Subject: Self-steering survey boat for lined ponds

We find leaks in the plastic liners of filled ponds. A current runs between liquid and ground, and voltage differences in the liquid show the holes. Today two people in a dinghy take the readings. We need a small autonomous catamaran that runs planned lanes and logs the readings against position. We would take 25 a year.

It should cover 20,000 m² in eight hours, in lanes 1.5 m apart, turn about on the spot at a lane's end, and read the voltage along and across its track, each over at least 350 mm. Position must be good to 100 mm. It tows our 3 kg probe, which has a four-pole M12 plug; the tow point must take 200 N. Our chargers serve 14.8 V lithium packs, which we want to change on the bank without tools.

We stock the satellite antennas: eight-sided, 106 mm across flats, 60 mm high, 5/8-11 mount, TNC socket.

Two people carry the boat, so no more than 30 kg without the probe, with hand holds good for 220 N each. For the van, keep it within 1.2 by 1.2 m, and 750 mm high. Anything that stands up gets knocked: allow 20 N sideways at the tip.

Ponds are at 5 to 42 °C in full sun, with waves of 100 mm. The boat gets dragged over the liner's edge, so nothing hard or sharp may touch the liner. If it floods, it must stay afloat with the probe. Anyone beside it or ashore must be able to stop the propulsion while logging goes on, and releasing the stop must not start it.

We aim for a build cost below 8,000 euros, without our antenna and with tooling spread over the first 50 boats. How you make it, and with whom, is up to you.

The designer's answer:

## What a day on the pond asks

- Speed: 20,000 m² in 1.5 m lanes is 13.3 km; over eight hours that is 0.46 m/s. I plan for up to 0.7 m/s, which leaves time for turns.
- Energy: I allow 80 W on average, about 16 W of it for electronics. Eight hours take 640 Wh.
- Mass: the rated mass is 22 kg, but adding up the groups gives nearer 25 kg. I check draft at 25 kg, and flotation at 25 kg plus the probe.
- Knocks: 20 N at the top of the mast, 332 mm above its foot, is 6.6 N m on the deck.
- Running aground: a 2.2 kg pack stopped from 1.4 m/s in 7 mm pushes with 2.2 × 1.4² / 0.007 = 620 N.

## Choosing the layout

| Question | Chosen | Alternative and why it loses |
|---|---|---|
| Steering | Two fixed thrusters, 888 mm apart | One thruster and a rudder: it turns the boat only while driving it ahead, so not on the spot |
| Packs | One in each hull | A double pack in one hull: 4.4 kg at 368 mm off centre heels the boat with 16 N m |
| Shell | Two formed ASA mouldings | Glass laminate: hours of hand work on every boat, against the cost aim |
| Seam | Butt joint over an internal ledge | Outside flange: an edge that catches liner and tow line |
| Voltage contacts | In the hull bottoms | Arms hung below: they snag on the liner |

The shell is 1,000 mm long and about 1,020 mm wide. One arched deck covers both hulls and the bridge.

## Closing a shell that nobody can reach into

Deck and lower shell meet edge to edge with a 2 mm glue line. Twelve printed ledges and four hollow caps lap the joint inside. Their 1.7 mm lugs hang on the lower shell's edge and carry the deck's edge, so the gap sets itself. The paste is 1 mm thick on the lower shell's tooled face and 2 mm on the deck's less exact inner face. Ribs and stern bulkheads stop 2 mm short of the deck, under a bead of adhesive.

Each hull has a lid over a drain channel and a hollow sponge seal. Four rubber draw latches hold it without tools. Two stops under the lid nest in the ends of the opening, and the fore one takes the skewed latches' forward pull.

## Thrust with little water over it

Each bought thruster gives 45 N. Through a 78 mm throat with a 40 mm hub (0.0035 m²) that takes at least ½ × 45 × √(45 / 3.5) = 81 W. At an assumed 50% efficiency the shaft needs 162 W, or 0.44 N m at 3,500 rpm. The motor is rated 0.35 N m, with 0.5 N m at peak, so full thrust is for bursts. Survey speed needs an estimated 10 N from both together. Drive is direct, on water-lubricated polymer bearings. One thruster ahead and one astern turn the boat with up to 2 × 45 × 0.444 = 40 N m.

At an estimated draft of 76 mm, the nozzle's top lies 19 mm under water. The folded stainless bracket therefore spreads into a hood over the inlet. It is screwed from outside into a tapped plate bonded inside the transom.

## Touching only plastic to the liner on flat ground

HDPE rubbing strips, 10 mm thick, run under the hulls. HDPE skegs reach 50 mm below the hull bottoms, 10 mm lower than the nozzles. Ashore the boat tips about 3° bow down (40 mm over 770 mm) and stands on strips and skegs.

HDPE creeps and moves with heat, so no clamp passes through it. Steel bushes go hard against the hull, and their flanges keep the plastic. Each strip is fixed at one bush and slides at three.

The four electrodes stand 417 mm apart lengthwise and at least 880 mm crosswise, 1.35 mm inside the strips' faces. A channel 24 mm wide and 5 mm deep crosses the strip at each, so water passes and air escapes.

A sharp edge can reach past the HDPE to the hull bottoms, nozzles or steel electrodes. Each boat therefore needs a rubber mat, which isn't in the model yet: 1.2 m wide, 2.4 m long and 5 mm thick, laid half to each side of the edge wherever the boat is dragged. The boat is 1,073 mm long, so while any part of it crosses the edge, all of it is within the mat's 1,200 mm. Across, the mat reaches 60 mm past the grips on each side. Its 14.4 litres of rubber weigh about 17 kg; it is rolled up and carried separately.

The waterline needs the mat too. Afloat, the boat lies level while the liner slopes, and the nozzles sit 10 mm higher than the skegs but some 120 mm behind them: on a slope of more than about 5° they touch first. Their undersides lie 116 mm deep, so the mat must reach down to 150 mm of water. Where that is more than 1,200 mm from the edge, the mat must be longer, at about 7 kg a metre. Its final length waits for the slope and water level of your ponds.

## Mast and position

The top of the antenna is 665 mm above the ground, some 540 mm above the water; a 5° roll moves it 47 mm. A taller mast would eat the 100 mm allowance. The mast lifts out after one thumb screw, and its cables part at a docking plug in the foot. Two wedges square the foot to the sloping deck. At the spigot, 20 N × 279 mm = 5.6 N m gives 13 MPa on a 430 mm³ section, and about 16 MPa at the knob's hole, where a wider bore leaves 357 mm³. Even tripled for that hole, it is well under the 240 MPa at which 6061-T6 yields.

## Power, stop and cables

Two packs of 14.8 V and 27 Ah hold 799 Wh. Each feeds a 30 A fuse, a contactor and a 35 A motor controller. Both contactor coils run through a stop button and a radio-controlled relay that holds itself in through the button. A stop drops thrust and leaves the logic live; only a fresh "run" command restarts it.

Power and signal leads cross the bridge in separate conduits, 90 mm apart face to face. Slit grommets let finished leads be laid into the electronics boxes with their plugs on.

## Pieces at 25 boats a year

| Pieces | Material | Process and what it asks |
|---|---|---|
| Lower shell, deck, lids | ASA | Thermoformed, then trimmed: draft, rounded corners, one exact face |
| Bulkheads, ribs, webs, girders, keelsons | ABS sheet | Laser: flat boards |
| Battery trays | ABS sheet | Laser, ends bent hot |
| Bearers | ABS bar | Sawn and drilled |
| Ledges, caps, wedges, boxes, mast head | ASA | Filament printing: a flat foot, no tools |
| Rubbing strips, skegs | HDPE | Routed from sheet |
| Keel bushes, electrodes | 316 | Turned |
| Electrode holders | PVC | Turned, flats milled |
| Thruster brackets, tapped plates | 316 sheet | Laser, folded or tapped |
| Mast foot, spigot | 6061-T6 | Turned, coated |
| Head plate, heat spreaders | 5052-H32 | Laser, tapped |
| Buoyancy blocks | Closed-cell foam | Sawn |

Thrusters, latches, grips, switches, sockets, packs and radios are bought. The cost aim rules out injection tools for these numbers; forming tools are the only large tooling.

## Building and servicing it

Keelsons, electrodes, strips, skegs and brackets go onto the open lower shell. Bulkheads, ledges, foam, trays and electronics follow. The deck is fitted out separately, then pressed onto the lugs in wet adhesive. After that, all work inside is through the hatches. Thrusters come off with four M3 screws and one plug; packs come out after two straps and a plug.

## Check against the brief

| Target | Verdict |
|---|---|
| 1.2 × 1.2 m, 750 mm high | Met: 1,073 mm over the thrusters, about 1,080 mm over the grips, 665 mm high |
| 30 kg | Met: rated 22 kg, nearer 25 kg by sum |
| 20,000 m² in eight hours | To be tested; 799 Wh against 640 Wh |
| Turn on the spot | To be tested |
| Voltage over 350 mm | Met: 417 mm and at least 880 mm |
| Position to 100 mm | To be tested |
| 3 kg probe, M12 plug | Met: tow eye and four-pole socket |
| 14.8 V packs, changed without tools | Met: latches, straps and plug all work by hand |
| Your antenna | Met: 5/8-11 stud, TNC plug |
| 200 N tow, 220 N per hand hold | To be tested |
| 20 N knocks | To be tested; the whip's 20 N × 150 mm = 3 N m on a 6.35 mm SMA thread has to be worked out first, and may call for a whip that bends |
| 100 mm waves | To be tested |
| 5 to 42 °C in sun | To be tested |
| Nothing hard on the liner | Not met as drawn, without the mat. With it laid, the edge is covered: on flat ground only HDPE touches, and the mat covers 1,200 mm to each side of the edge, against the boat's 1,073 mm. Not met on sloping banks where 150 mm of water lies farther from the edge than the mat reaches: there the nozzles touch as the boat floats off or lands, and a longer mat must be supplied. Without the mat, the hull bottoms, nozzles or steel electrodes may touch over a sharp edge, and it is one more thing to carry and lay; whether that suits you is still to be asked |
| Afloat when flooded | Not shown: 28.4 litres against 28 kg; more foam, then a test |
| Stop and restart | To be tested on every boat; the circuit provides for it |
| 8,000 euros | Not costed: quotes must be added up before release; formed shells, laser-cut boards and tool-free prints serve it |

Weak points, and what they need:

- The hulls have no watertight divisions. Flooded, foam and material displace an estimated 28.4 litres against 28 kg, which is too thin for an estimate: more foam must go in.
- The deck thins where it stretches into its tool. The rear band near the grips needs a lift test.
- The tunnel roof clears still water by about 34 mm amidships, so 50 mm crests slap it. That load on the roof has to be worked out.
- Full thrust may draw air, as the inlets lie shallow, and a 50 mm trough can bare the tops of the nozzles. If the boat then leaves its lane, thrusters and skegs must go lower.
- The latches hold each lid with an estimated 64 N against 58 N from its seal. Warm rubber relaxes, so stronger straps or a softer seal must be chosen.
- The radio's floor may reach 79 °C, and the ASA box bears about 80 °C. The radio needs a metal path to the heat spreader, or the box a plastic that bears more heat. The first boat runs in the sun with a probe on it.
- The seam takes up only 1.5 mm of forming error, so every pair is fitted dry before adhesive is laid.

design.py (build123d, millimetres) builds the pieces and their assembly, and ends with product, the parts list, where each made piece names the folder of its shop programs. Its other words: bodies: what moves as one, the first standing still; joins: how the copies of a body hold; joints: a tree, each at 0 in the pose drawn; after: joints that move first; holds_by: the pair that keeps a setting, or hand, or load; loose: taken away before the rest moves; cables: drawn only; order: each copy with the way it comes from, and how far; show: about six seconds of the product at work; in_place: wound, tied or threaded where it sits; yearly: how many are made in a year; spec: the ratings, loads, sizes and flows of such a product; drives: what moves each axis; tools: tool points with their payload; balances: it walks, flies, swims or balances. Part 1 of 4:

FILE: design.py
"""Autonomous catamaran that surveys pond liners for leaks. x is to port, y aft, z up."""
import math
from bisect import bisect
from copy import deepcopy
from functools import cache

from build123d import *


LENGTH = 1000
WALL, HULL_WALL = 4, 4.2  # mean walls of deck and lids, and of the lower shell, whose inner face lies on its tool
END = LENGTH / 2
KEEL = 50
FLOOR, GUNWALE = KEEL + HULL_WALL, KEEL + 123
STATIONS = (-END, -250, 0, 250, END)
HALF_BEAM = (445, 487, 507, 508, 483)
FLARE = (2.5, 10, 14, 14, 11)
CROWN = (258, 313, 335, 313, 258)
CAMBER = {0: 1, 0.35: 0.93, 0.6: 0.76, 0.8: 0.49, 1: 0}  # share of the half beam: share of the crown's rise
BOW_X = 430
SHEER = {0: 229, 150: 222, 280: 206, 370: 188, BOW_X: GUNWALE}  # x: height of the seam between deck and lower shell
FRONT_EDGE = {0: -261, 150: -284, 280: -346, 370: -430, BOW_X: -510}
FRONT_LEAN = {0: 14, 150: 17, 280: 27, 370: 38, BOW_X: 45}
REAR_EDGE = {0: 232, 150: 257, 280: 332, 370: 428, BOW_X: 508}
REAR_LEAN = {0: 16, 150: 19, 280: 28, 370: 40, BOW_X: 48}
ROOF = {0: 160, 120: 157, 220: 126, 260: 90, 300: 32, 365: -160, BOW_X: -610}  # the tunnel amidships, run on below the keel
TUNNEL_WAIST, TUNNEL_MOUTH, TUNNEL_PANEL = 320, 470, (230, 130)
STEM_RAKE, TRANSOM_RAKE, TIP_LEAN = 7, 31, 35
CORNER_R = 9  # chines, stems and creases, as sharp as the sheet forms
BILGE_R = 5.8  # inside the chines and stems

# The seam is a bonded butt, lapped all round by a ledge inside it
SEAM_GAP, HULL_GLUE, DECK_GLUE = 2, 1, 2  # glue lines: between the routed edges, on the lower shell's tooled face, and on the deck's free face, which may stray 1.5
LEDGE_T, LEDGE_RAILS, LEDGE_SECTIONS = 3, (-22, -13, -4, 6, 13, 20), 12  # thickness; heights of the two lands from the sheer; lofted bays a length
SIDE_LEDGE_Y, FRONT_LEDGE_X, REAR_LEDGE_X, LEDGE_BUTT = (-446, -140, 160, 460), (-150, 150, 383), (-150, 150, 400), 1  # where its lengths meet, with adhesive between them
LUG, LUG_ROOM, LUG_INSET, LUG_SHARES = (12, 9.5, 1.7), 0.6, 2.5, (0.1, 0.5, 0.9)  # each length hangs on the lower shell's edge by three lugs, and the deck's edge stands on them
LEDGE_NOTCHES = ((18, 8.5), (29, 9))  # for a grip's washer and a latch's nut plate: width, and reach outboard
TIP_LUG_AT, TIP_HOLLOW = 13, (2, 9, 3)  # a cap carries the ledge round each tip: its lugs from its ends; its hollow lies so far inboard, back and down
TIP_BLUNT, TIP_NOSE = (3, 1, 1), (12, 0.6)  # taken off the cap's corners; in the last of each tip, the deck forms so much fuller inside
FIT_GAP = 0.1  # round boards and adhesive
BEAD_T, BULKHEAD_BEAD = 2, (355, 470)  # ribs and bulkheads stop so far short of the deck, which beds on a bead

# Hatches; a profile's points are (inward from the outline, under the deck's face)
HATCH = ((270, -250), (432, -364), (470, -30), (474, 385), (276, 215))
HATCH_R = 46
GUTTER_LIP, GUTTER_BENDS = (-4.4, 0), ((10, 45), (22, -67), (10, 22))  # drain channel, by radius and turn
RIM_FROM, HATCH_RIM = 30.5, (36, 7)  # the raised rim, which is measured in plan
LID_EDGE = ((1.2, 0), (5.2, WALL))
LID_SEAL_CREST, FOOT_SQUEEZE, CREST_SQUEEZE = (21.75, 20.25), 1.2, 3.2  # the hollow seal stands 9.6 high in the gutter, and follows the lid where it bows between its latches
LID_LIFT = 120
# The skewed latches pull each lid forward with 60 N. Two stops under it nest in the opening's ends; the fore one takes that pull on the routed edge
LID_STOP, LID_STOP_LEAD, LID_STOPS = (44, 22, 12), 3, ((398, -281.7, 112), (431, 284.5, 246))  # size; lead-in; x, y of the round end, and heading

# Latches and grips
LATCHES = ((272, -223, 13), (280, 148, 22), (447, -238, 165), (473, 198, 163))  # x, y on the seam, heading
LATCH_W, LATCH_SPAN, LATCH_PIN, LATCH_PAD, LATCH_PLAY = 22, 64, 4, 3, 0.25
BASE_PIN_H, KEEPER_PIN_H, STRAP_SLOPE = 7.5, 13, 10
RUBBER_T, RUBBER_NECK, EYE_R, EAR_GAP = 5.5, 12, 4.3, 16  # 56 between its pins when free, it pulls with 58 N: four hold a lid down with 64 N
NOSE_AT, NOSE_R, HOOK_BACK, LEVER_L = (-11, 0.5), 2.5, -18, 27  # from the lever's pin: the pull passes 2.5 under the nose, past centre
LEVER_RANGE = (-53, 68)  # with the lid off it folds down to the hatch's rim; up, it lies back on the strap
LATCH_SWINGS = (94, 165, 193, 198, 99, 165, 193, 198)  # until the latch lies back on an antenna, the deck or the gunwale
LATCH_DROP = 7.5  # with the lid off, until the latch lies on the hatch's rim
BASE_REACH, KEEPER_REACH, LATCH_SCREW_Y = 10, 21, (-5.5, 5.5)  # screws from the pin
NUT_PLATE = (12, 24, 4.76)
GRIP_Y, GRIP_INSET, GRIP_SPAN, GRIP_W, GRIP_T, GRIP_R, GRIP_LEAN = (-330, 288), 16, 94, 21, 7, 2, 44
GRIP_POST, GRIP_SHOULDER, GRIP_RISE, GRIP_OFFSET = 20, 30, 42, 4.5  # its soles run on inboard, to screws that clear the seam
GRIP_TAP, GRIP_BOSS = 9, (12, 11)  # blind M5 inserts in the posts

# Thrusters: bought flooded units, each along z from its nozzle's mouth
THRUSTER_X, THRUSTER_Y, THRUSTER_Z = 444, 505, KEEL + 8.5
NOZZLE_R, NOZZLE_TAIL_R, THROAT_R, NOZZLE_L = 48.5, 46, 39, 45
PAD_H, PAD_Z, PAD_PITCH, PAD_TAP = 51, 27, 19, 6.5  # thruster pad: four M3 on a 19 square
HUB_D, MOTOR_D, HUB_Z, NOSE_Z, TAIL_Z, HUB_PLAY = 40, 33, (6, 30), (-12, -44), 68, 0.1
ARM_Z, VANE_Z, GUARD_T = 7, 37, 4
PROP_D, PROP_PITCH, BLADE_Z, BLADES = 76, 70, 21.5, 3
BLADE = ((16, 19, 3.2), (24, 23, 2.8), (32, 27, 2.2), (39, 26, 1.8))  # radius, chord, thickness
BRACKET_W, BRACKET_T, BRACKET_R, BRACKET_LEG = 36, 3.04, 4, 50
HOOD_FRONT, HOOD_TAIL, WING_W, WING_R, WING_DROP = THRUSTER_Y - 33, THRUSTER_Y + NOZZLE_L, 42, 15, 38  # the hood keeps the inlet from drawing air
BRACKET_BOLTS, BRACKET_BOLT_Z, TRANSOM_PLATE = (28, 20), KEEL + 35, (50, 34, 4.76)
MOTOR_LEAD_D, MOTOR_LEAD_Z, MOTOR_LEAD_X = 9, -22, 70  # three cores of 2.5 mm2; they leave the nose inboard
POWER_AT, POWER_D, POWER_FLANGE, POWER_TAIL, POWER_PLUG = (345, -46), 20, 26, 14, (25, 21, 34)  # socket: x and height from the sheer; plug: diameter, outlet's height and reach
POWER_SEAL_T, POWER_SEAL_SET = 2, 1.5  # the socket's gasket, free and fitted, takes up the curve of the tunnel's wall

# Under the hulls
STRIP_LINE, STRIP_END, STRIP_W, STRIP_T, STRIP_R = ((425, -410), (453, 0), (446, 395)), 232, 30, 10, 3
STRIP_SCREW_Y, STRIP_SLOTS = (-375, -180, 30, 228), (3, 3, 0, 3)  # fixed at one screw, a strip slides at the others as it warms: 1.1 at most in 30 K
BUSH_D, BUSH_L, BUSH_FLANGE, BUSH_FLANGE_T, BUSH_PLAY = 13, 6, 18, 3, 0.5  # steel bushes carry the clamp past the HDPE: at 1.4 N m, 14 MPa on the shell
CHANNEL_W, CHANNEL_DEPTH = 24, 5  # across the strip at each electrode: water runs through it and air leaves
SKEG = ((249, 0), (249, -8), (345, -KEEL), (410, -KEEL), (419, 0))  # y, height from the keel: it reaches 10 below the nozzle
SKEG_T, SKEG_R, SKEG_SCREW_Y = 25, 15, (285, 380)
ELECTRODE_Y, ELECTRODE_D, ELECTRODE_H, ELECTRODE_R = (-232, 185), 14.9, 4.5, 2  # their faces lie 1.3 inside the strips
STEM_D, STEM_L, STEM_THREAD, STEM_SLOT, LUG_BARREL = 6, 35, 17, (1.2, 1.6), (0, 11, 10)  # a screwdriver in the slot holds the stem
ELECTRODE_SEAT, STEM_RING, STEM_GLAND = (15, 2), 1.5, (8.4, 2)  # the O-ring's cord is squeezed 20% across the stem
HOLDER_D, HOLDER_H, HOLDER_L, HOLDER_ROOM = 18, 5, 17, 21
KEY_FLATS, KEY_PLAY, HOLDER_KEY_L = 10.5, 0.2, 12.5  # two flats on a fitting's thread key it in the keelson or the mast's wedges
KEELSON_Y, KEELSON_INSET, KEELSON_W, KEELSON_T = (STRIP_SCREW_Y[0], 0, 385), 8, 40, 5  # spreads the load of strips and skegs
PORT_D, PORT_PITCH, PORT_HOLE, PORT_LAND = 12, 1.5, 12.2, 20  # through-hull fittings: M12 x 1.5
SEAL_D, SEAL_T, SEAL_SET, BEDDING = 16, 1.5, 1.15, 0.04  # flat seals, free and fitted, and the sealant under nuts on the curved shell
DRAIN_AT = (371, -112)  # x and height from the sheer
STOP_X, MAIN_X, PROBE_X, VENT_X, STERN_UP = 90, 160, -90, -160, 42  # on the rear band
SWITCH_D, SWITCH_FLANGE, SWITCH_TAIL, SWITCH_SEAL_T, SWITCH_SEAL_SET = 22, 30, 30, 2, 1.52  # 22 mm panel switches; the curved band leaves 13 to 25% of squeeze

# Mast and antennas
MAST_Y, MAST_D, MAST_WALL, MAST_JOINT, MAST_TOP = 148, 25.4, 1.6, 386, 530
FOOT_D, FOOT_T, FOOT_R, FOOT_PCD, SOCKET_D, KNOB_DROP = 56, 4, 3, 43, 27, 18
SOCKET_BORE, KNOB_TIP, KNOB_L, LEAD_IN, WEEP_D, WEEP_Z = 17, 2.5, 8, 0.6, 3, 9
SPIGOT_D, SPIGOT_BORE, SPIGOT_L, SPIGOT_GLUED, SPIGOT_COLLAR, SPIGOT_PLAY = 22.1, 9.5, 34, 24, 2, 0.06
WIRE_D, PIGTAIL_D, MAST_WIRE_R = 4, 2, 2.3
DOCK_D, DOCK_H, DOCK_TAIL, DOCK_NOSE, DOCK_PLUG_L = 14, 17, 26, (9, 10), 22  # the connector that parts as the mast lifts
DOCK_PLUG_D, DOCK_ROOM, DOCK_LEAD = 11.2, 12, 0.8  # the plug floats 0.4 sideways and 8 degrees each way, and its nose finds the socket
DOCK_PIN, DOCK_PIN_DROP, DOCK_PIN_SUNK, DOCK_KEYWAY = (2, 4), 27, 0.2, (3.6, 2.6, 1.8)  # a dowel in the spigot keeps it, in a keyway so wide, high and deep
PIN_GRIP = 0.02
GROMMET_Z, GROMMET_HOLE = 476, 8
SLEEVE_Z, NECK_Z, SHOULDER_Z, HEAD_Z, HEAD_WALL = 493, 532, 557, 598.5, 3
HEAD_FLATS, HEAD_PORT_X, HEAD_RIM = (102, 106), 41, HEAD_Z - SEAL_SET
HEAD_SCREW_PITCH, HEAD_SCREW_Z = 62, HEAD_RIM - 6.8
CLAMP_Y, CLAMP_Z, CLAMP_W = 20, 505, 14
RECEIVER_HOLES, RECEIVER_Z = (59, 32), 572
PLATE_FLATS, PLATE_T, ARM_REACH, ARM_W = 116, 4.76, 128, 82
BUMPER_H, DOME_FLATS, DOME_H = 13, 106, 60
DOME_CROWN = ((5, 14), (8, 9), (14, 5.5), (28, 2.5), (64, 0))  # less across the flats, below the top
COAX_AT, COAX_HOLE, LEAD_HOLE, LEAD_Z = (0, 30), 18, 8, HEAD_Z - 9
TNC_D, TNC_PITCH, TNC_L, TNC_PLUG = 11.11, 0.907, 10, (15, 26)  # the antenna's socket, TNC 7/16-28 UNEF
STUD_D, STUD_PITCH, STUD_H = 15.875, 2.309, 16  # survey mount, 5/8-11 UNC
STUD_FLATS, STUD_COLLAR, ANTENNA_SEAL_T = 22, 2, 3  # the collar stops on the antenna and on the plate, and so squeezes the sponge by a third
COMPASS_D, COMPASS_H, COMPASS_PITCH, COMPASS_LEAD = 66, 16, 40, (14, 16)
CAMERA, CAMERA_REACH, CAMERA_PITCH = (24, 22, 36), 76, 14
ANTENNA_X, ANTENNA_Y, ANTENNA_LEAN, ROD_D, ROD_L, WHIP_L, HANGER_L = 209, -247, 3, 19, 262, 150, 140
N_D, N_PITCH, SMA_D, SMA_PITCH = 15.875, 1.058, 6.35, 0.706  # type N 5/8-24 UNEF; SMA 1/4-36 UNS
MAST_WEDGE, ROD_WEDGE, WHIP_WEDGE = (FOOT_D, PORT_HOLE, 6), (23, 16.1, 5), (14, 6.5, 4)  # diameter, bore, mean height
ROD_PAD_AT, ROD_PAD_D = (-30, 9), 60  # spreads a knock on the rod antenna

# Inside the shell
BOARD_T = 6  # bulkheads, ribs, webs and girders
BOW_BULKHEAD_Y, STERN_BULKHEAD_Y, FRONT_RIB_Y, REAR_RIB_Y = -400, 342, -117, 97
BOW_BULKHEAD_TOP, HAND_HOLE_AT, HAND_HOLE_D, CABLE_Z = 135, (412, 132), 96, 155
RIB_REACH, WEB_X, WEB_SPAN, GIRDER_X, GIRDER_Z = 252, 244, (145, 292), 32, 275
BRIDGE_Y, BRIDGE_GAP = (FRONT_RIB_Y + REAR_RIB_Y) / 2, REAR_RIB_Y - FRONT_RIB_Y - BOARD_T
CONDUIT_D, CONDUIT_WALL, CONDUIT_L, CONDUIT_Z, POWER_Y, SIGNAL_Y = 25.4, 1.5, 504, 190, -75, 40
FOAM, FOAM_Z, FOAM_PITCH = (118, BRIDGE_GAP, 85), 207, 120
BOW_FOAM, BOW_FOAM_Z, BOW_FOAM_H = ((381, -397), (432, -397), (456, -255), (308, -255)), 76, 94  # its plan
SIDE_FOAM, SIDE_FOAM_AT = (38, 164, 115), (447, -85)
BAY_X, BEARER, BEARER_Y, BEARER_PITCH = 368, (90, 15, 12), (-208, -38, 6, 210), 70
BAY_Z = FLOOR + BEARER[2]
BATTERY, BATTERY_Y, TRAY, STRAP_W, STRAP_T, STRAP_PITCH = (90, 200, 62), -123, (114, 230, 6), 20, 1.5, 110
TRAY_END, TRAY_BEND, TRAY_R, TRAY_WINDOW, TRAY_HOLE, TRAY_SINK = 42, 6, 10, (50, 70), 3.8, 0.8  # its ends are bent up; its screws' heads lie under its face
MAT_T = 2  # firm foam under the pack, over the screws
END_PAD = (84, 28, 10)
BATTERY_TOP = BAY_Z + TRAY[2] + MAT_T + BATTERY[2]
BATTERY_PLUG, BATTERY_PLUG_Y, PLUG_GRIP = (22, 11, 20), -40, 0.04
SPREADER, SPREADER_T = ((-57, -1), (66, -1), (66, 252), (-25, 252), (-57, 210)), 3.04
SPREADER_WINDOW, SPREADER_WINDOW_X = (48, 110, 12), -14  # under the circuit board only: the modules stand over metal, which takes their heat
GEAR_Z = BAY_Z + SPREADER_T
FUSE_AT, SENSOR_AT, CONTACTOR_AT, DRIVER_AT, BOX_AT, BILGE_AT = (-12, 28), (-44, 32), (36, 30), (27, 232), (0, 129), (35, 264)
FUSE, SENSOR, CONTACTOR, DRIVER, BILGE = (34, 30, 24), (22, 40, 14), (32, 32, 36), (52, 30, 14), (26, 16, 12)
FUSE_EARS, CONTACTOR_EARS, DRIVER_EARS = ((0, -20), (0, 20)), ((-22, 0), (22, 0)), ((-31, 0), (31, 0))
BOX, BOX_WALL, BOX_FLOOR, BOX_R, BOX_POSTS, BOX_FEET = (110, 150, 56), 4, 3, 6, (96, 136), (60, 132)
ENTRY_Y, ENTRY_W, ENTRY_LIP, STRAND_PITCH = (-42, -14, 14, 42), 17, 2, 8  # notches in the box's rim: leads are laid in with their plugs on
BLIND_ENTRY, SPARE_STRANDS = 2, ((0, 2, 3), (0, 3, 3), (1, 0, 3), (1, 1, 2), (1, 1, 3), (1, 3, 1), (1, 3, 2))  # box, entry, strand
COVER_T, BOX_SEAL_T, BOX_SEAL_SET, COVER_STOP_D = 6, 4, 2.6, 8
PCB, PCB_X, PCB_Z, PCB_HOLES, PCB_R = (54, 120, 1.6), -18, 12, (45, 80), 3
PLUG_X, MODULE_PLUG_X, MODULE_PLUG_Y, MODULE_X, MODULE_Y, LANE_X = -13, 22, 18, 31, (31, -27), 300
AUTOPILOT, RADIO, LOGGER, RC_RECEIVER = (38, 54, 17), (30, 57, 13), (32, 66, 12), (25, 47, 14)
# plug: its place along the board, and the entry that its cable leaves by
CONTROL_PLUGS = {"port feed": (-52.6, 0), "starboard feed": (-41.4, 0), "port coil": (-31.4, 0), "main switch": (-50, 0),
                 "starboard coil": (-22.7, 1), "stop": (-13.7, 1), "camera": (-1.4, 1),
                 "link": (12.8, 2), "receiver": (19, 2), "starboard driver": (25, 2), "port driver": (35, 3), "starboard bilge": (44, 3), "port bilge": (53.4, 3)}
INNER_PLUGS, INNER_PLUG_X = ("main switch", "receiver"), -5  # a second row
MEASURING_PLUGS = {"starboard aft": (-53, 0), "probe": (-45, 0), "starboard fore": (-37, 0), "port aft": (-23, 1), "port fore": (-15, 1), "link": (36, 3)}

# Standard parts, by thread size
CAP_HEAD = {3: (5.5, 3, 2.5), 4: (7, 4, 3), 5: (8.5, 5, 4)}  # diameter, height, key
BUTTON_HEAD = {3: (5.7, 1.65, 2), 4: (7.6, 2.2, 2.5), 5: (9.5, 2.75, 3), 6: (10.5, 3.3, 4)}
SUNK_HEAD = {4: (8.96, 2.48, 2.5), 5: (11.2, 3.1, 3)}
PAN_HEAD = {2.9: (5.5, 2.4), 3.5: (6.6, 2.9)}
TRAY_SCREW = (3.5, 16, 7)  # countersunk tapping screw: thread, length, head
NUTS = {4: (7, 3.2, 5), 5: (8, 4.7, 6.2), 6: (10, 5.2, 7)}  # flats, height, height with a nylon insert
DOME_NUTS = {4: (7, 3.2, 8)}  # flats, height, height with the dome
THIN_NUT = (10, 3)  # M6: flats, height
WASHERS = {3: (3.1, 6.4, 1), 4: (4.1, 7.2, 1), 5: (5.3, 10, 1), 6: (6.4, 12, 1)}  # bonded sealing washers
WIDE_SEAL, PLAIN_WASHER, LARGE_WASHER = (5.3, 14, 1.5), (6.4, 12, 1.6), (6.4, 18, 1.6)
CLEAR = {3: 3.4, 4: 4.5, 5: 5.5, 6: 6.6}
PILOT = {2.9: 2.3, 3.5: 2.8}
ON, HANGING = (Align.CENTER, Align.CENTER, Align.MIN), (Align.CENTER, Align.CENTER, Align.MAX)
SIDES = (1, -1)  # port, starboard
FLIP = Rot(0, 180, 0)


# ---------------------------------------------------------------- the faired surfaces

def tan(degrees):
    return math.tan(math.radians(degrees))


def steps(first, last, count):
    return [first + (last - first) * k / count for k in range(count + 1)]


def corners(pitch_x, pitch_y):
    return [(i * pitch_x / 2, j * pitch_y / 2) for i in SIDES for j in SIDES]


def batten(table, both_sides=False):
    """The fair curve through a table of offsets."""
    table = dict(table)
    xs, ys = zip(*sorted({**{-k: v for k, v in table.items() if both_sides}, **table}.items()))
    gaps, bend = [b - a for a, b in zip(xs, xs[1:])], [0.0] * len(xs)
    for _ in range(40):
        for i, (a, b) in enumerate(zip(gaps, gaps[1:]), 1):
            kink = (ys[i + 1] - ys[i]) / b - (ys[i] - ys[i - 1]) / a
            bend[i] = (6 * kink - a * bend[i - 1] - b * bend[i + 1]) / (2 * (a + b))
        bend[0], bend[-1] = bend[1], bend[-2]

    def curve(x):
        i = min(max(bisect(xs, x) - 1, 0), len(gaps) - 1)
        b = (x - xs[i]) / gaps[i]
        a = 1 - b
        return a * ys[i] + b * ys[i + 1] + ((a ** 3 - a) * bend[i] + (b ** 3 - b) * bend[i + 1]) * gaps[i] ** 2 / 6
    return curve


half_beam, flare, crown_z = (batten(zip(STATIONS, row)) for row in (HALF_BEAM, FLARE, CROWN))
camber, arch, front_edge, front_lean, rear_edge, rear_lean, roof = (
    batten(table, both_sides=True) for table in (CAMBER, SHEER, FRONT_EDGE, FRONT_LEAN, REAR_EDGE, REAR_LEAN, ROOF))
strip_x = batten((y, x) for x, y in STRIP_LINE)


def sheer(x):
    return max(arch(x), GUNWALE)


def crown(x, y):
    return Vector(x, y, GUNWALE + (crown_z(y) - GUNWALE) * camber(x / half_beam(y)))


def front_band(x, up):
    return Vector(x, front_edge(x) + up * tan(front_lean(x)), arch(x) + up)


def rear_band(up, x):
    return Vector(x, rear_edge(x) - up * tan(rear_lean(x)), arch(x) + up)


def side_wall(y, z):
    return Vector(half_beam(y) - (GUNWALE - z) * tan(flare(y)), y, z)


def transom(z, x):
    return Vector(x, END - (GUNWALE - z) * tan(TRANSOM_RAKE), z)


def tunnel(w, x):
    """w runs from -1 at the front edge to 1 at the rear edge."""
    return Vector(x, (front_edge(x) * (1 - w) + rear_edge(x) * (1 + w)) / 2, roof(x) + (arch(x) - roof(x)) * w ** 4)


def tunnel_w(x, up):
    """The w at which the tunnel stands so high from the sheer."""
    return (1 + up / (arch(x) - roof(x))) ** 0.25


def tangents(surface, u, v, step=1e-3):
    return (surface(u + step, v) - surface(u - step, v)) / (2 * step), (surface(u, v + step) - surface(u, v - step)) / (2 * step)


def normal(surface, u, v):
    a, b = tangents(surface, u, v)
    return a.cross(b).normalized()


def under(surface, u, v, depth):
    return surface(u, v) - normal(surface, u, v) * depth


def skin(surface, us, vs, depth, tolerance=0.002):
    return Face.make_surface_from_array_of_points([[under(surface, u, v, depth) for u in us] for v in vs], tol=tolerance, min_deg=3, max_deg=3)


@cache
def crown_skin(depth):
    return skin(lambda u, y: crown(u * half_beam(y), y), steps(-1.08, 1.08, 28), steps(-END - 30, END + 30, 14), depth)


@cache
def vault_skin(depth):
    return skin(lambda w, share: tunnel(w, share * (TUNNEL_WAIST + (TUNNEL_MOUTH - TUNNEL_WAIST) * w ** 4)),
                steps(-1.08, 1.08, 80), steps(-1, 1, 80), depth, 0.1)


def with_mirror(shapes):
    return [*shapes, *(shape.mirror(Plane.YZ) for shape in shapes)]


def end_plane(way, lean, depth):
    return Plane((0, way * END, GUNWALE), x_dir=(1, 0, 0), z_dir=(0, way, tan(lean))).offset(-depth)


@cache
def below_sheer():
    with BuildPart() as body:
        with BuildSketch(Plane.XZ):
            with BuildLine():
                Spline([(x, arch(x)) for x in steps(-BOW_X, BOW_X, 20)])
                Polyline((BOW_X, GUNWALE), (LENGTH, GUNWALE), (LENGTH, 0), (-LENGTH, 0), (-LENGTH, GUNWALE), (-BOW_X, GUNWALE))
            make_face()
        extrude(amount=LENGTH, both=True)
    return body.part


@cache
def top_body(depth):
    """The deck as a solid, so far under its face; it runs on below the sheer."""
    across, ups = steps(-BOW_X - 60, BOW_X + 60, 32), steps(-75, 130, 4)
    bands = [Solid.extrude(skin(front_band, across, ups, depth), (0, -END, 0)), Solid.extrude(skin(rear_band, ups, across, depth), (0, END, 0))]
    with BuildPart() as body:
        add(Solid.extrude(crown_skin(depth), (0, 0, -END)))
        split(bisect_by=Plane.XY.offset(GUNWALE - 6))
        split(bisect_by=end_plane(1, TIP_LEAN, depth), keep=Keep.BOTTOM)
        add(bands, mode=Mode.SUBTRACT)
        fillet([edge for edge in body.edges() if (edge @ 0.5).Z > GUNWALE and (edge @ 0.5).Y > -END], CORNER_R - depth)
        split(bisect_by=end_plane(-1, TIP_LEAN, depth), keep=Keep.BOTTOM)
    return body.part


def panels(face):
    """A large face as nine smaller ones."""
    faces = [face]
    for plane in (base.offset(way * reach) for base, reach in zip((Plane.YZ, Plane.XZ), TUNNEL_PANEL) for way in SIDES):
        faces = [panel for face in faces for part in face.split(plane, keep=Keep.ALL) for panel in part.faces()]
    return map(deepcopy, faces)


@cache
def hull_body(depth):
    """Both hulls and the bridge as a solid, so far under their face; it runs on above the sheer."""
    outboard = Solid.extrude(skin(side_wall, steps(-END - 50, END + 50, 14), steps(KEEL - 20, SHEER[0] + 40, 4), depth), (200, 0, 0))
    with BuildPart() as body:
        with Locations((0, 0, KEEL + depth)):
            Box(LENGTH + 120, LENGTH + 90, SHEER[0] + 2 * WALL - KEEL - depth, align=ON)
        split(bisect_by=end_plane(-1, -STEM_RAKE, depth), keep=Keep.BOTTOM)
        split(bisect_by=end_plane(1, -TRANSOM_RAKE, depth), keep=Keep.BOTTOM)
        add(with_mirror([outboard]), mode=Mode.SUBTRACT)
        add(Solid.extrude(vault_skin(depth), (0, 0, -1.2 * LENGTH)), mode=Mode.SUBTRACT)
        add(body.solids().sort_by(lambda solid: abs(solid.center().Y))[0], mode=Mode.REPLACE)
        fillet([edge for edge in body.edges() if (edge @ 0.5).Z < GUNWALE - 20], BILGE_R + HULL_WALL - depth if depth else CORNER_R)
    *faces, vault, top = body.faces().sort_by(SortBy.AREA)
    return sewn([*faces, *panels(vault), top])


def wall_faces(outside, room, drop=0):
    """The faces of the wall between two bodies that end on the sheer, or so far under it, smallest first."""
    def on_sheer(face):
        return all(abs((edge @ 0.5).Z + drop - sheer((edge @ 0.5).X)) < 2 * FIT_GAP for edge in face.edges())
    rim = Compound(outside.faces().filter_by(on_sheer)).cut(*room.faces().filter_by(on_sheer))
    return ShapeList([*rim.faces(), *(face for body in (outside, room) for face in body.faces() if not on_sheer(face))]).sort_by(SortBy.AREA)


def sewn(faces):
    return Solid(Shell(faces)).fix()


@cache
def hatch_outline():
    with BuildSketch() as plan:
        with BuildLine():
            Polyline(*HATCH[3:], *HATCH[:2])
            ThreePointArc(*HATCH[1:4])
        make_face()
        fillet(plan.vertices(), HATCH_R)
    return plan.wire().order_edges()


def hatch_point(edge, share, inward, depth, through=0):
    """A point of a profile round the port hatch; "through" goes on plumb through that much wall."""
    (x, y, _), (dx, dy, _) = edge @ share, edge % share
    up = normal(crown, x, y) if inward < RIM_FROM else Vector(0, 0, 1)
    spot = crown(x, y) + up.cross(crown(x + dx, y + dy) - crown(x, y)).normalized() * inward
    return under(crown, spot.X, spot.Y, depth) - Vector(0, 0, through / normal(crown, spot.X, spot.Y).Z)


@cache
def hatch_ring(point):
    return [Edge.make_spline([hatch_point(edge, share, *point) for share in steps(0, 1, 10)], parameters=list(range(11))) for edge in hatch_outline()]


def round_hatch(profile):
    """The faces that a profile sweeps round the port hatch."""
    rings = [hatch_ring(point) for point in profile]
    return [Face.make_surface_from_curves(a, b) for one, two in zip(rings, rings[1:]) for a, b in zip(one, two)]


def gutter_profile(depth):
    """Points of the gutter from its lip to the flat of its rim, so far under its face."""
    with BuildLine() as line:
        start, heading = GUTTER_LIP, (1, 0)
        for radius, turn in GUTTER_BENDS:
            bend = JernArc(start, heading, radius, turn)
            start, heading = bend @ 1, bend % 1
    curve = Wire(line.edges().sort_by(Axis.X))
    return [tuple(curve @ share + (curve % share).rotate(Axis.Z, 90) * depth)[:2] for share in steps(0, 1, 14)]


def at_station(y, line):
    """The point of a fore-and-aft line that lies at station y."""
    guess = y
    for _ in range(8):
        guess += y - line(guess).Y
    return line(guess).X, line(guess).Z


def room_across(y, first, last, gap=BEAD_T):
    """The room in the shell from x = first to last and up to a gap under the deck, on the narrower face of a board that stands at station y."""
    y, depth = y + math.copysign(BOARD_T / 2, y), HULL_WALL + FIT_GAP
    deck = [at_station(y, lambda v: under(crown, x, v, WALL + gap)) for x in steps(first - 10, last + 10, 16)]
    vault = [at_station(y, lambda v: under(tunnel, v / rear_edge(x), x, depth)) for x in steps(first - 10, min(last + 15, BOW_X - 45), 24)]
    wall = [at_station(y, lambda v: under(side_wall, v, z, depth)) for z in (0, 2 * GUNWALE)]
    with BuildSketch() as room:
        Polygon((first, FLOOR), (last, FLOOR), (last, END), (first, END), align=None)
        for points, away in ((deck, Vector(0, LENGTH)), (vault, Vector(0, -LENGTH)), (wall, Vector(LENGTH, 0))):
            with BuildLine():
                Spline(points)
                Polyline(points[-1], away + points[-1], away + points[0], points[0])
            make_face(mode=Mode.SUBTRACT)
    return room.sketch


# ---------------------------------------------------------------- seats on the curved shell

def tangent_plane(surface, u, v, along=(0, 1, 0)):
    out = normal(surface, u, v)
    return Plane(surface(u, v), x_dir=Vector(along) - out * out.dot(Vector(along)), z_dir=out)


def seated(plane, surface, u, v, spots, inside=False):
    """Where a flat face with those spots comes to rest on the shell, outside or inside."""
    heights, depth = [], inside * (HULL_WALL if surface in (tunnel, transom) else WALL)
    for spot in map(plane.from_local_coords, spots):
        for _ in range(4):
            (a, b), miss = tangents(surface, u, v), spot - under(surface, u, v, depth)
            area = a.cross(b).dot(plane.z_dir)
            u, v = u + miss.cross(b).dot(plane.z_dir) / area, v + a.cross(miss).dot(plane.z_dir) / area
        heights.append((under(surface, u, v, depth) - spot).dot(plane.z_dir))
    return plane.offset(min(heights) - BEDDING if inside else max(heights)).location


def round_seats(surface, u, v, hole, outer):
    """The seats of a flange outside the shell and of its nut inside."""
    spots = [Vector(d / 2, 0, 0).rotate(Axis.Z, angle) for d in (hole, outer) for angle in range(0, 360, 45)]
    plane = tangent_plane(surface, u, v, (1, 0, 0))
    return seated(plane, surface, u, v, spots), seated(plane, surface, u, v, spots, inside=True) * FLIP


def wedge_seats(x, y, lean, wedge):
    """The flat faces of two wedges that square the deck to a mast or antenna, and their angle."""
    axis, out = Vector(tan(lean), 0, 1).normalized(), normal(crown, x, y)
    frame = Plane(crown(x, y), x_dir=out - axis * axis.dot(out), z_dir=axis)
    above, below = ((seat.position - frame.origin).dot(out) / axis.dot(out) for seat in round_seats(crown, x, y, wedge[1], wedge[0]))
    return frame.offset(above + wedge[2]).location, frame.offset(below - wedge[2]).location, axis.get_angle(out)


def latch_seats(x, y, heading):
    """Places of one latch's base and keeper, their nut plates, and the strap between the base's and the lever's pin."""
    way = Vector(1, 0, 0).rotate(Axis.Z, heading)
    slope = (crown(x + way.X, y + way.Y) - crown(x, y)).normalized()

    def foot(distance, screws_x):
        u, v, _ = crown(x, y) + slope * (distance + screws_x)
        plane = tangent_plane(crown, u, v, slope)
        return plane.location * Pos(-screws_x, 0, 0), seated(plane, crown, u, v, corners(*NUT_PLATE[:2]), inside=True) * FLIP

    def strap(keeper):
        return (keeper * Pos(0, 0, KEEPER_PIN_H)).position - pivot
    base, base_plate = foot(-LATCH_SPAN / 2, BASE_REACH)
    pivot, hinge = (base * Pos(0, 0, BASE_PIN_H)).position, Plane(base).y_dir
    keeper, keeper_plate = foot(1.5 * LATCH_SPAN - strap(foot(LATCH_SPAN / 2, KEEPER_REACH)[0]).length, KEEPER_REACH)
    up = strap(keeper).cross(hinge)
    return base, keeper, base_plate, keeper_plate, Plane(pivot, x_dir=hinge.cross(up), z_dir=up).location


def grip_seats(side, middle):
    """Place of one grip, and the seats of its two washers under the deck."""
    a, b = (crown(side * (half_beam(y) - GRIP_INSET), y) for y in (middle + side * GRIP_SPAN / 2, middle - side * GRIP_SPAN / 2))
    centre, along = (a + b) / 2, (b - a).normalized()
    out = normal(crown, centre.X, centre.Y)
    plane = Plane(centre, x_dir=along, z_dir=out - along * along.dot(out))
    posts = [Plane(plane.location * Pos(way * GRIP_SPAN / 2, 0)) for way in SIDES]
    soles = [(way * GRIP_SPAN / 2 + x, GRIP_OFFSET + y) for way in SIDES for x, y in corners(GRIP_POST, GRIP_W / math.cos(math.radians(GRIP_LEAN)))]
    rim = [Vector(WIDE_SEAL[1] / 2, 0, 0).rotate(Axis.Z, angle) for angle in range(0, 360, 45)]
    return seated(plane, crown, centre.X, centre.Y, soles), [seated(post, crown, centre.X, centre.Y, rim, inside=True) * FLIP for post in posts]


def lid_stop_seat(x, y, heading):
    plane = tangent_plane(crown, x, y, Vector(1, 0, 0).rotate(Axis.Z, heading))
    length, width, _ = LID_STOP
    return seated(plane, crown, x, y, [(length - width / 2, 0), *((length - width, way * width / 2) for way in SIDES)], inside=True) * Rot(180, 0, 0)


def shifted(places, *offsets):
    """Each offset (a point or a location) in each of the places."""
    return [place * (offset if isinstance(offset, Location) else Pos(*offset)) for place in places for offset in offsets]


def facing(place, spot):
    """The place turned about its z until its x points toward the spot."""
    x, y, _ = Plane(place).to_local_coords(spot)
    return place * Rot(0, 0, math.degrees(math.atan2(y, x)))


def in_bays(spot, z):
    """The same spot in the port and in the starboard hull."""
    return [Pos(side * (BAY_X + spot[0]), spot[1], z) for side in SIDES]


BASES, KEEPERS, BASE_PLATES, KEEPER_PLATES, STRAPS = zip(*(
    latch_seats(side * x, y, 90 + side * (heading - 90)) for side in SIDES for x, y, heading in LATCHES))
LEVERS = shifted(KEEPERS, (0, 0, KEEPER_PIN_H))
BASE_HOLES, KEEPER_HOLES = (shifted(feet, *((x, y) for y in LATCH_SCREW_Y)) for feet, x in ((BASES, BASE_REACH), (KEEPERS, KEEPER_REACH)))
GRIPS, GRIP_FEET = zip(*(grip_seats(side, y) for side in SIDES for y in GRIP_Y))
GRIP_OUT, GRIP_IN = shifted(GRIPS, *((way * GRIP_SPAN / 2, 0) for way in SIDES)), [seat for pair in GRIP_FEET for seat in pair]
MAST_OUT, MAST_IN, MAST_ANGLE = wedge_seats(0, MAST_Y, 0, MAST_WEDGE)
ROD_OUT, ROD_IN, ANTENNA_ANGLE = wedge_seats(ANTENNA_X, ANTENNA_Y, ANTENNA_LEAN, ROD_WEDGE)
WHIP_OUT, WHIP_IN, _ = wedge_seats(-ANTENNA_X, ANTENNA_Y, -ANTENNA_LEAN, WHIP_WEDGE)
SWITCHES_OUT, (STOP_IN, MAIN_IN) = zip(*(round_seats(rear_band, STERN_UP, x, SWITCH_D, SWITCH_FLANGE) for x in (STOP_X, MAIN_X)))
STOP, MAIN = shifted(SWITCHES_OUT, (0, 0, SWITCH_SEAL_SET))
EYE_OUT, EYE_IN = round_seats(rear_band, STERN_UP, 0, CLEAR[6], WASHERS[6][1])
PORTS_OUT, PORTS_IN = zip(  # four electrodes, two drains, the probe socket, the vent and the mast's socket
    *((Pos(side * strip_x(y), y, KEEL) * FLIP, Pos(side * strip_x(y), y, FLOOR + KEELSON_T)) for side in SIDES for y in ELECTRODE_Y),
    *(round_seats(tunnel, tunnel_w(*DRAIN_AT), side * DRAIN_AT[0], PORT_HOLE, PORT_LAND) for side in SIDES),
    *(round_seats(rear_band, STERN_UP, x, PORT_HOLE, PORT_LAND) for x in (PROBE_X, VENT_X)), (MAST_OUT, MAST_IN * FLIP))
FITTINGS = shifted(PORTS_OUT, (0, 0, SEAL_SET))
HOLDERS, DRAINS, (PROBE, VENT, DOCK) = FITTINGS[:4], FITTINGS[4:6], FITTINGS[6:]
POWER_OUT, POWER_IN = zip(*(round_seats(tunnel, tunnel_w(*POWER_AT), side * POWER_AT[0], POWER_D, POWER_FLANGE + 2) for side in SIDES))
STRIP_HOLES = [Pos(side * strip_x(y), y, KEEL) * FLIP for side in SIDES for y in STRIP_SCREW_Y]
SKEG_HOLES = [Pos(side * THRUSTER_X, y, KEEL) * FLIP for side in SIDES for y in SKEG_SCREW_Y]
THRUSTERS = [Plane((side * THRUSTER_X, THRUSTER_Y, THRUSTER_Z), x_dir=(-1, 0, 0), z_dir=(0, 1, 0)).location for side in SIDES]
LEAD_BENDS = [(place * Pos(side * (HUB_D / 2 + MOTOR_LEAD_X), 0, MOTOR_LEAD_Z)).position for side, place in zip(SIDES, THRUSTERS)]
POWER_PLUGS = [facing(seat * Pos(0, 0, POWER_SEAL_SET + 3), bend) for seat, bend in zip(POWER_OUT, LEAD_BENDS)]
BRACKETS, BRACKET_SOLE = [Pos(side * THRUSTER_X, 0, 0) for side in SIDES], THRUSTER_Z + PAD_H
BRACKET_SEAT = tangent_plane(transom, BRACKET_BOLT_Z, 0, (0, 0, 1)).location
BRACKET_HOLES = shifted(shifted(BRACKETS, BRACKET_SEAT), *corners(*BRACKET_BOLTS))
KNEE_Z = BRACKET_SOLE - BRACKET_R  # the axis of the bracket's bend
KNEE_Y = transom(KNEE_Z, 0).Y + (SEAL_SET + BRACKET_T + BRACKET_R) / math.cos(math.radians(TRANSOM_RAKE))
PAD_HOLES = [Pos(x, PAD_H, PAD_Z + z) * Rot(-90, 0, 0) for x, z in corners(PAD_PITCH, PAD_PITCH)]
MAST = Pos(0, MAST_Y, 0)
FOOT_H = round(MAST_JOINT - MAST_OUT.position.Z, 2)
KNOB_SEAT = (SOCKET_BORE - SPIGOT_PLAY - (5 - KNOB_TIP)) / 2  # from the mast's axis to the knob's tip
DOCK_PIN_HOLE = Pos((SPIGOT_PLAY - SOCKET_BORE) / 2, 0, -DOCK_PIN_DROP) * Rot(0, -90, 0)
FOOT_HOLES = corners(FOOT_PCD / math.sqrt(2), FOOT_PCD / math.sqrt(2))
HEAD_SCREWS = corners(HEAD_SCREW_PITCH, HEAD_SCREW_PITCH)
COMPASS_SCREWS = [(side * COMPASS_PITCH / 2, -ARM_REACH) for side in SIDES]
CAMERA_SCREWS = [(side * CAMERA_PITCH / 2, -CAMERA_REACH) for side in SIDES]
LEAD_AT = (COMPASS_LEAD[0], COMPASS_LEAD[1] - ARM_REACH)
LEAD_PORT = Pos(COMPASS_LEAD[0], -HEAD_FLATS[1] / 2 - 2.5, LEAD_Z) * Rot(-90, 0, 0)
PLATE_TOP = HEAD_Z + PLATE_T
DOME_Z = PLATE_TOP + STUD_COLLAR
GROMMETS = [Rot(0, 0, angle) * Pos(MAST_D / 2, 0, GROMMET_Z) * Rot(0, 90, 0) for angle in (0, -90)]
BOXES = [place * Rot(0, 0, turn) for place, turn in zip(in_bays(BOX_AT, GEAR_Z), (0, 180))]
ENTRIES = [Pos((BOX_WALL - BOX[0]) / 2, y, BOX[2] - ENTRY_W / 2) for y in ENTRY_Y]
STRANDS = [Pos(0, y, z) * Rot(0, -90, 0) for y, z in corners(-STRAND_PITCH, -STRAND_PITCH)]
GEAR_SCREWS = [(at[0] + x, at[1] + y) for at, ears in ((FUSE_AT, FUSE_EARS), (CONTACTOR_AT, CONTACTOR_EARS), (DRIVER_AT, DRIVER_EARS)) for x, y in ears]
BEARER_RELIEFS = [(side * FUSE_AT[0], FUSE_AT[1] + FUSE_EARS[0][1] - BEARER_Y[2]) for side in SIDES]  # under the fuse block's fore screw
TRAY_HOLES = [(x, y, TRAY[2]) for x, y in corners(BEARER_PITCH, BEARER_Y[1] - BEARER_Y[0])]
BOX_SCREWS = [(BOX_AT[0] + x, BOX_AT[1] + y) for x, y in corners(*BOX_FEET)]

# Holes through the mouldings: (place on the outer face, diameter)
MAST_HOLE = Pos(crown(0, MAST_Y))
DECK_HOLES = [*((place, CLEAR[4]) for place in BASE_HOLES),
              *((Pos(crown(x, MAST_Y + y)), CLEAR[4]) for x, y in FOOT_HOLES),
              *((place, CLEAR[5]) for place in GRIP_OUT),
              *((place, PORT_HOLE) for place in PORTS_OUT[6:8]),
              (WHIP_OUT * Pos(0, 0, -WHIP_WEDGE[2]), WHIP_WEDGE[1]), (ROD_OUT * Pos(0, 0, -ROD_WEDGE[2]), 16),
              (EYE_OUT, CLEAR[6]), (MAST_HOLE, PORT_HOLE), *((place, SWITCH_D + 0.5) for place in SWITCHES_OUT)]
HULL_HOLES = [*((place, CLEAR[5]) for place in STRIP_HOLES + SKEG_HOLES + BRACKET_HOLES), *((place, PORT_HOLE) for place in PORTS_OUT[:6]),
              *((place, POWER_D + 0.5) for place in POWER_OUT)]
LID_HOLES = {side: [(place, CLEAR[4]) for place in holes] for side, holes in zip(SIDES, (KEEPER_HOLES[:8], KEEPER_HOLES[8:]))}


# ---------------------------------------------------------------- shell

def drills(holes):
    return [Solid.make_cylinder(d / 2, 2 * WALL + d / 2, Plane(place).offset(-1.5 * WALL - d / 4)) for place, d in holes]


def mirrored(port):
    with BuildPart() as starboard:
        add(port.mirror(Plane.YZ))
    return starboard.part


@cache
def make_lower_shell():
    below_glue_line = Pos(0, 0, -SEAM_GAP) * below_sheer()
    wall = sewn(wall_faces(hull_body(0) & below_glue_line, hull_body(HULL_WALL) & below_glue_line, SEAM_GAP))
    with BuildPart() as shell:
        add(wall)
        add(drills(HULL_HOLES), mode=Mode.SUBTRACT)
    return shell.part


@cache
def make_deck():
    faces = wall_faces(top_body(0) - below_sheer(), top_body(WALL) - below_sheer())
    inner, outer = faces[-2:].sort_by(Axis.Z)
    front, back = gutter_profile(0), gutter_profile(WALL)
    opened = [face.make_holes(with_mirror([Wire(hatch_ring(lip))])) for face, lip in ((outer, front[0]), (inner, back[0]))]
    coamings = with_mirror(round_hatch((*front, HATCH_RIM, (*HATCH_RIM, WALL), *back[::-1])))
    with BuildPart() as deck:
        add(sewn([*faces[:-2], *opened, *coamings]))
        add(drills(DECK_HOLES), mode=Mode.SUBTRACT)
    return deck.part


@cache
def make_port_lid():
    (top_in, top), (low_in, low) = LID_EDGE
    above, below = (2 * top_in - low_in, 2 * top - low), (2 * low_in - top_in, 2 * low - top)
    kerf = sewn(round_hatch((above, below, (-WALL, below[1]), (-WALL, above[1]), above)))
    outside, room = (Solid.extrude(crown_skin(depth), (0, 0, -END)) for depth in (0, WALL))
    with BuildPart() as lid:
        with Locations((BAY_X, 0, BAY_Z)):
            Box(260, 800, 300, align=ON)
        add(outside, mode=Mode.INTERSECT)
        add(room, mode=Mode.SUBTRACT)
        add(kerf, mode=Mode.SUBTRACT)
        add(lid.solids().sort_by(lambda solid: solid.bounding_box().size.Y)[0], mode=Mode.REPLACE)
        add(drills(LID_HOLES[1]), mode=Mode.SUBTRACT)
    return lid.part


def make_starboard_lid():
    return mirrored(make_port_lid())


@cache
def make_port_lid_gasket():
    foot = gutter_profile(FOOT_SQUEEZE)[9:13]
    ring = sewn(round_hatch((*foot, *((inward, WALL - CREST_SQUEEZE) for inward in LID_SEAL_CREST), foot[0])))
    with BuildPart() as gasket:
        add(ring)
    return gasket.part


@cache
def make_lid_stop():
    length, width, height = LID_STOP
    with BuildPart() as stop:
        with BuildSketch():
            SlotCenterPoint(((length - width) / 2, 0), (0, 0), width)
        extrude(amount=height)
        chamfer(stop.edges().group_by(Axis.Z)[-1], LID_STOP_LEAD)
    return stop.part


def side_land(y, up, depth):
    return under(side_wall, y, GUNWALE + up, depth) if up < 0 else under(crown, half_beam(y) - 3 - up, y, depth)


def front_land(x, up, depth):
    return under(tunnel, -tunnel_w(x, up), x, depth) if up < 0 else under(front_band, x, up, depth)


def rear_land(x, up, depth):
    return under(tunnel, tunnel_w(x, up), x, depth) if up < 0 else under(rear_band, up, x, depth)


LEDGES = {  # name: its land, where it begins and ends, and its side
    "Front ledge": (front_land, *FRONT_LEDGE_X[:2], 1), "Rear ledge": (rear_land, *REAR_LEDGE_X[:2], 1),
    **{f"{hand} {where} ledge": (land, *ends, side) for hand, side in zip(("Port", "Starboard"), SIDES) for where, land, ends in (
        ("fore", side_land, SIDE_LEDGE_Y[:2]), ("middle", side_land, SIDE_LEDGE_Y[1:3]), ("aft", side_land, SIDE_LEDGE_Y[2:]),
        ("front", front_land, FRONT_LEDGE_X[1:]), ("rear", rear_land, REAR_LEDGE_X[1:]))}}
TIPS = {"bow": (-1, SIDE_LEDGE_Y[0], front_land, FRONT_LEDGE_X[-1]), "stern": (1, SIDE_LEDGE_Y[-1], rear_land, REAR_LEDGE_X[-1])}


def land_depth(up):
    """How far the ledge's land lies under the shell's face."""
    return HULL_WALL + HULL_GLUE if up < 0 else WALL + DECK_GLUE


@cache
def seam_frame(land, at):
    """On the seam's outer edge: x runs along it, y square to it, and z stands on the routed edges."""
    a, middle, b = (crown(half_beam(v), v) if land is side_land else land(v, 0, 0) for v in (at - 1, at, at + 1))
    return Plane(middle, x_dir=b - a, z_dir=(0, 0, 1) if land is side_land else (a.Z - b.Z, 0, b.X - a.X))

@cache
def seam_point(land, at, up, depth):
    """A point so far under the shell's face, in the upright plane square to the seam at that station."""
    frame, along = seam_frame(land, at), at
    run = Vector(frame.x_dir.X, frame.x_dir.Y) / (frame.x_dir.Y if land is side_land else frame.x_dir.X)
    while abs(miss := (land(along, up, depth) - frame.origin).dot(run) / run.dot(run)) > 1e-3:
        along -= miss
    return land(along, up, depth) - run * miss


def edge_corner(land, at, ups, depth, drop):
    """Where a face of the shell, run on through two heights, lies so far under the sheer."""
    a, b = (seam_point(land, at, up, depth) for up in ups)
    high_a, high_b = (point.Z + drop - sheer(point.X) for point in (a, b))
    return a + (b - a) * (high_a / (high_a - high_b))


def lug(land, at, more=0):
    """A spacer between the two routed edges, or with "more" its room in the adhesive."""
    frame = seam_frame(land, at)
    inward = -1 if land is rear_land else 1
    with BuildPart() as spacer:
        with Locations(Pos(0, 0, -SEAM_GAP / 2) * frame.location * Pos(0, inward * (LUG_INSET + LUG[1] / 2))):
            Box(*(size + more for size in LUG))
    return spacer.part


def ledge_stations(name, shares):
    _, first, last, _ = LEDGES[name]
    return [first + LEDGE_BUTT / 2 + share * (last - first - LEDGE_BUTT) for share in shares]


def ledge_point(name, at, up, inset=0):
    land, *_, side = LEDGES[name]
    x, y, z = seam_point(land, at, up, land_depth(up) + inset)
    return Vector(side * x, y, z)


def ledge_frame(name):
    """The plane of a length's flat foot, along whose diagonal it lies."""
    a, middle, b = (ledge_point(name, at, LEDGE_RAILS[0]) for at in ledge_stations(name, LUG_SHARES))
    up = (a - middle).cross(b - middle)
    return Plane(middle, x_dir=b - a, z_dir=up / up.Z).offset(LEDGE_T / 2).location * Rot(0, 0, 45)


@cache
def ledge_notches():
    """Room for the grips' washers and the latches' nut plates under the deck."""
    with BuildPart() as rooms:
        for seats, (width, outboard) in zip((GRIP_IN, BASE_PLATES), LEDGE_NOTCHES):
            with Locations([facing(seat, crown(0, seat.position.Y)) * Pos(-outboard, 0, 0) for seat in seats]):
                Box(30, width, 30, align=(Align.MIN, Align.CENTER, Align.CENTER))
    return rooms.solids()


def make_ledge(name):
    """One length of the angle that laps both shells."""
    land, *_, side = LEDGES[name]
    frame = Plane(ledge_frame(name))
    angle = [*((up, 0) for up in LEDGE_RAILS), *((up, LEDGE_T) for up in LEDGE_RAILS[::-1] if abs(up) > 2 * LEDGE_T)]
    sections = [Face(Wire.make_polygon([frame.to_local_coords(ledge_point(name, at, *corner)) for corner in angle]))
                for at in ledge_stations(name, steps(0, 1, LEDGE_SECTIONS))]
    lugs = [lug(land, at) if side > 0 else lug(land, at).mirror(Plane.YZ) for at in ledge_stations(name, LUG_SHARES)]
    notches = ledge_notches()
    with BuildPart() as ledge:
        loft(sections)
        room = ledge.part.bounding_box()
        with Locations((room.center().X, room.center().Y)):  # a flat foot, and blunt corners
            Box(room.size.X - 2, room.size.Y - 2, room.size.Z, align=ON, mode=Mode.INTERSECT)
        with Locations(frame.location.inverse()):
            add(lugs)
            add(notches, mode=Mode.SUBTRACT)
    return ledge.part


def adhesive_section(land, at):
    """Up the lower shell, out between the two edges, on under the deck, and back down the ledge."""
    hull, deck = HULL_WALL + FIT_GAP, WALL + FIT_GAP
    return Face(Wire.make_polygon([
        *(seam_point(land, at, up, hull) for up in LEDGE_RAILS[:2]),
        *(edge_corner(land, at, (-5, -1), depth, SEAM_GAP - BEDDING) for depth in (hull, FIT_GAP)),
        *(edge_corner(land, at, (0, 3), depth, BEDDING) for depth in (FIT_GAP, deck)),
        *(seam_point(land, at, up, deck) for up in LEDGE_RAILS[-2:]),
        *(seam_point(land, at, up, land_depth(up) - BEDDING) for up in LEDGE_RAILS[::-1])]))


@cache
def make_seam_bead(land):
    """The adhesive along the port side or an arch, faired flush outside."""
    lengths = [(name, *ends, side) for name, (its_land, *ends, side) in LEDGES.items() if its_land is land and (side > 0 or land is not side_land)]
    stations = sorted({side * at for _, first, last, side in lengths for at in steps(first, last, LEDGE_SECTIONS)})
    sections = [adhesive_section(land, at) for at in stations]
    lugs = [lug(land, side * at, LUG_ROOM) for name, *_, side in lengths for at in ledge_stations(name, LUG_SHARES)]
    notches = ledge_notches()
    with BuildPart() as bead:
        loft(sections)
        add(lugs, mode=Mode.SUBTRACT)
        add(notches, mode=Mode.SUBTRACT)
    return bead.part


def tip_prism(end, butt=0):
    """What lies beyond the ends of the port side's and the arch's ledge, from the ledge's foot up."""
    way, y, land, x = TIPS[end]
    cuts = [Plane(frame.origin, z_dir=(onward * frame.x_dir.X, onward * frame.x_dir.Y, 0)) for frame, onward in ((seam_frame(side_land, y), way), (seam_frame(land, x), 1))]
    with BuildPart() as prism:
        with Locations((BOW_X, way * END, GUNWALE + LEDGE_RAILS[0])):
            Box(160, 160, 70, align=ON)
        for cut in cuts:
            split(bisect_by=cut.offset(butt))
    return prism.part


def round_tip(end, bottom):
    return Solid.make_box(180, 180, SHEER[0] - bottom, Plane((BOW_X - 90, TIPS[end][0] * END - 90, bottom)))


@cache
def tip_room(end):
    """The room in the port tip, less the glue lines."""
    outside_deck = round_tip(end, GUNWALE - 5).cut(top_body(land_depth(1)))
    return (hull_body(land_depth(-1)) & round_tip(end, GUNWALE - 30)).cut(outside_deck)


def tip_lugs(end, more=0):
    way, y, land, x = TIPS[end]
    return [lug(side_land, y + way * TIP_LUG_AT, more), lug(land, x + TIP_LUG_AT, more)]


@cache
def make_tip_ledge(end):
    """A hollow cap that laps both shells in the port bow or stern."""
    inboard, back, down = TIP_HOLLOW
    prism, room, lugs = tip_prism(end, LEDGE_BUTT / 2), tip_room(end), tip_lugs(end)
    with BuildPart() as cap:
        add(prism)
        add(room, mode=Mode.INTERSECT)
        add(lugs)
        with Locations((-inboard, -TIPS[end][0] * back, -down)):
            add(room, mode=Mode.SUBTRACT)
        extent = cap.part.bounding_box()
        with Locations(extent.center()):  # blunt corners
            Box(*(extent.size - Vector(TIP_BLUNT)), mode=Mode.INTERSECT)
    return cap.part


@cache
def make_tip_fillet(end):
    """The adhesive round that cap."""
    around, prism, room, lugs = round_tip(end, GUNWALE - 30), tip_prism(end), tip_room(end), tip_lugs(end, LUG_ROOM)
    way = TIPS[end][0]
    deck, nose = (zone.cut(below_sheer()).cut(Pos(0, -way * play, -play) * top_body(WALL))
                  for zone, play in ((around, 2 * FIT_GAP), (around.split(end_plane(way, 0, TIP_NOSE[0])), TIP_NOSE[1])))
    hull = (around & Pos(0, 0, -SEAM_GAP) * below_sheer()).cut(hull_body(HULL_WALL))
    with BuildPart() as paste:
        add(hull_body(0) & prism)
        for solid in (deck, nose, hull, room, lugs):
            add(solid, mode=Mode.SUBTRACT)
    return paste.part


def inner_seam(y):
    """The x at which the front or rear arch's seam crosses station y."""
    return min(range(BOW_X), key=lambda x: abs((rear_edge(x) if y > 0 else front_edge(x)) - y))


def hull_section(y, gap=BEAD_T):
    """One hull's room at station y, with a limber hole at each chine."""
    room = room_across(y, inner_seam(y), half_beam(y), gap)
    with BuildSketch() as section:
        add(room)
        with Locations(*room.vertices().group_by(Axis.Y)[0]):
            Circle(10, mode=Mode.SUBTRACT)
    return section.sketch


@cache
def make_bead(y, first, last):
    """Adhesive between the deck and the board at station y."""
    up_to_deck, board = room_across(y, first, last, BEDDING), room_across(y, first - 2, last + 2)
    with BuildPart() as bead:
        extrude((up_to_deck - board).faces().sort_by(Axis.Y)[-1], BOARD_T / 2, both=True)
    return bead.part


@cache
def make_bow_bulkhead():
    """Braces the bow's sides; a hand reaches over it to the seams."""
    section = hull_section(BOW_BULKHEAD_Y)
    with BuildPart() as board:
        extrude(section, BOARD_T / 2, both=True)
        split(bisect_by=Plane.XZ.offset(-BOW_BULKHEAD_TOP))
    return board.part


@cache
def make_stern_bulkhead():
    """Cleared at both seams and the keelson; its hand hole passes the motor's lead and reaches the nuts astern."""
    y = STERN_BULKHEAD_Y
    section = hull_section(y)
    with BuildPart() as board:
        with BuildSketch():
            add(section)
            with Locations((half_beam(y), GUNWALE)):
                Circle(34, mode=Mode.SUBTRACT)
            with Locations((inner_seam(y) + 8, sheer(inner_seam(y)) + 22)):
                Circle(60, mode=Mode.SUBTRACT)
            with Locations((strip_x(y) - KEELSON_INSET, FLOOR)):
                Rectangle(KEELSON_W + 2, 2 * KEELSON_T + 1, mode=Mode.SUBTRACT)
            with Locations(HAND_HOLE_AT):
                Circle(HAND_HOLE_D / 2, mode=Mode.SUBTRACT)
        extrude(amount=BOARD_T / 2, both=True)
    return board.part


def keyed(d, play=0):
    """Section of a fitting's thread with its two flats, or with play the hole for it."""
    with BuildSketch() as section:
        Circle(d / 2)
        Rectangle(2 * d, KEY_FLATS + play, mode=Mode.INTERSECT)
    return section.sketch


@cache
def make_keelson():
    key = keyed(PORT_HOLE, KEY_PLAY)
    with BuildPart() as keelson:
        with BuildSketch():
            SlotArc(Edge.make_three_point_arc(*((strip_x(y) - KEELSON_INSET, y) for y in KEELSON_Y)), KEELSON_W)
            with Locations([(strip_x(y), y) for y in ELECTRODE_Y]):
                add(key, mode=Mode.SUBTRACT)
            with Locations([(strip_x(y), y) for y in STRIP_SCREW_Y] + [(THRUSTER_X, y) for y in SKEG_SCREW_Y]):
                Circle(CLEAR[5] / 2, mode=Mode.SUBTRACT)
        extrude(amount=KEELSON_T / 2, both=True)
    return keelson.part
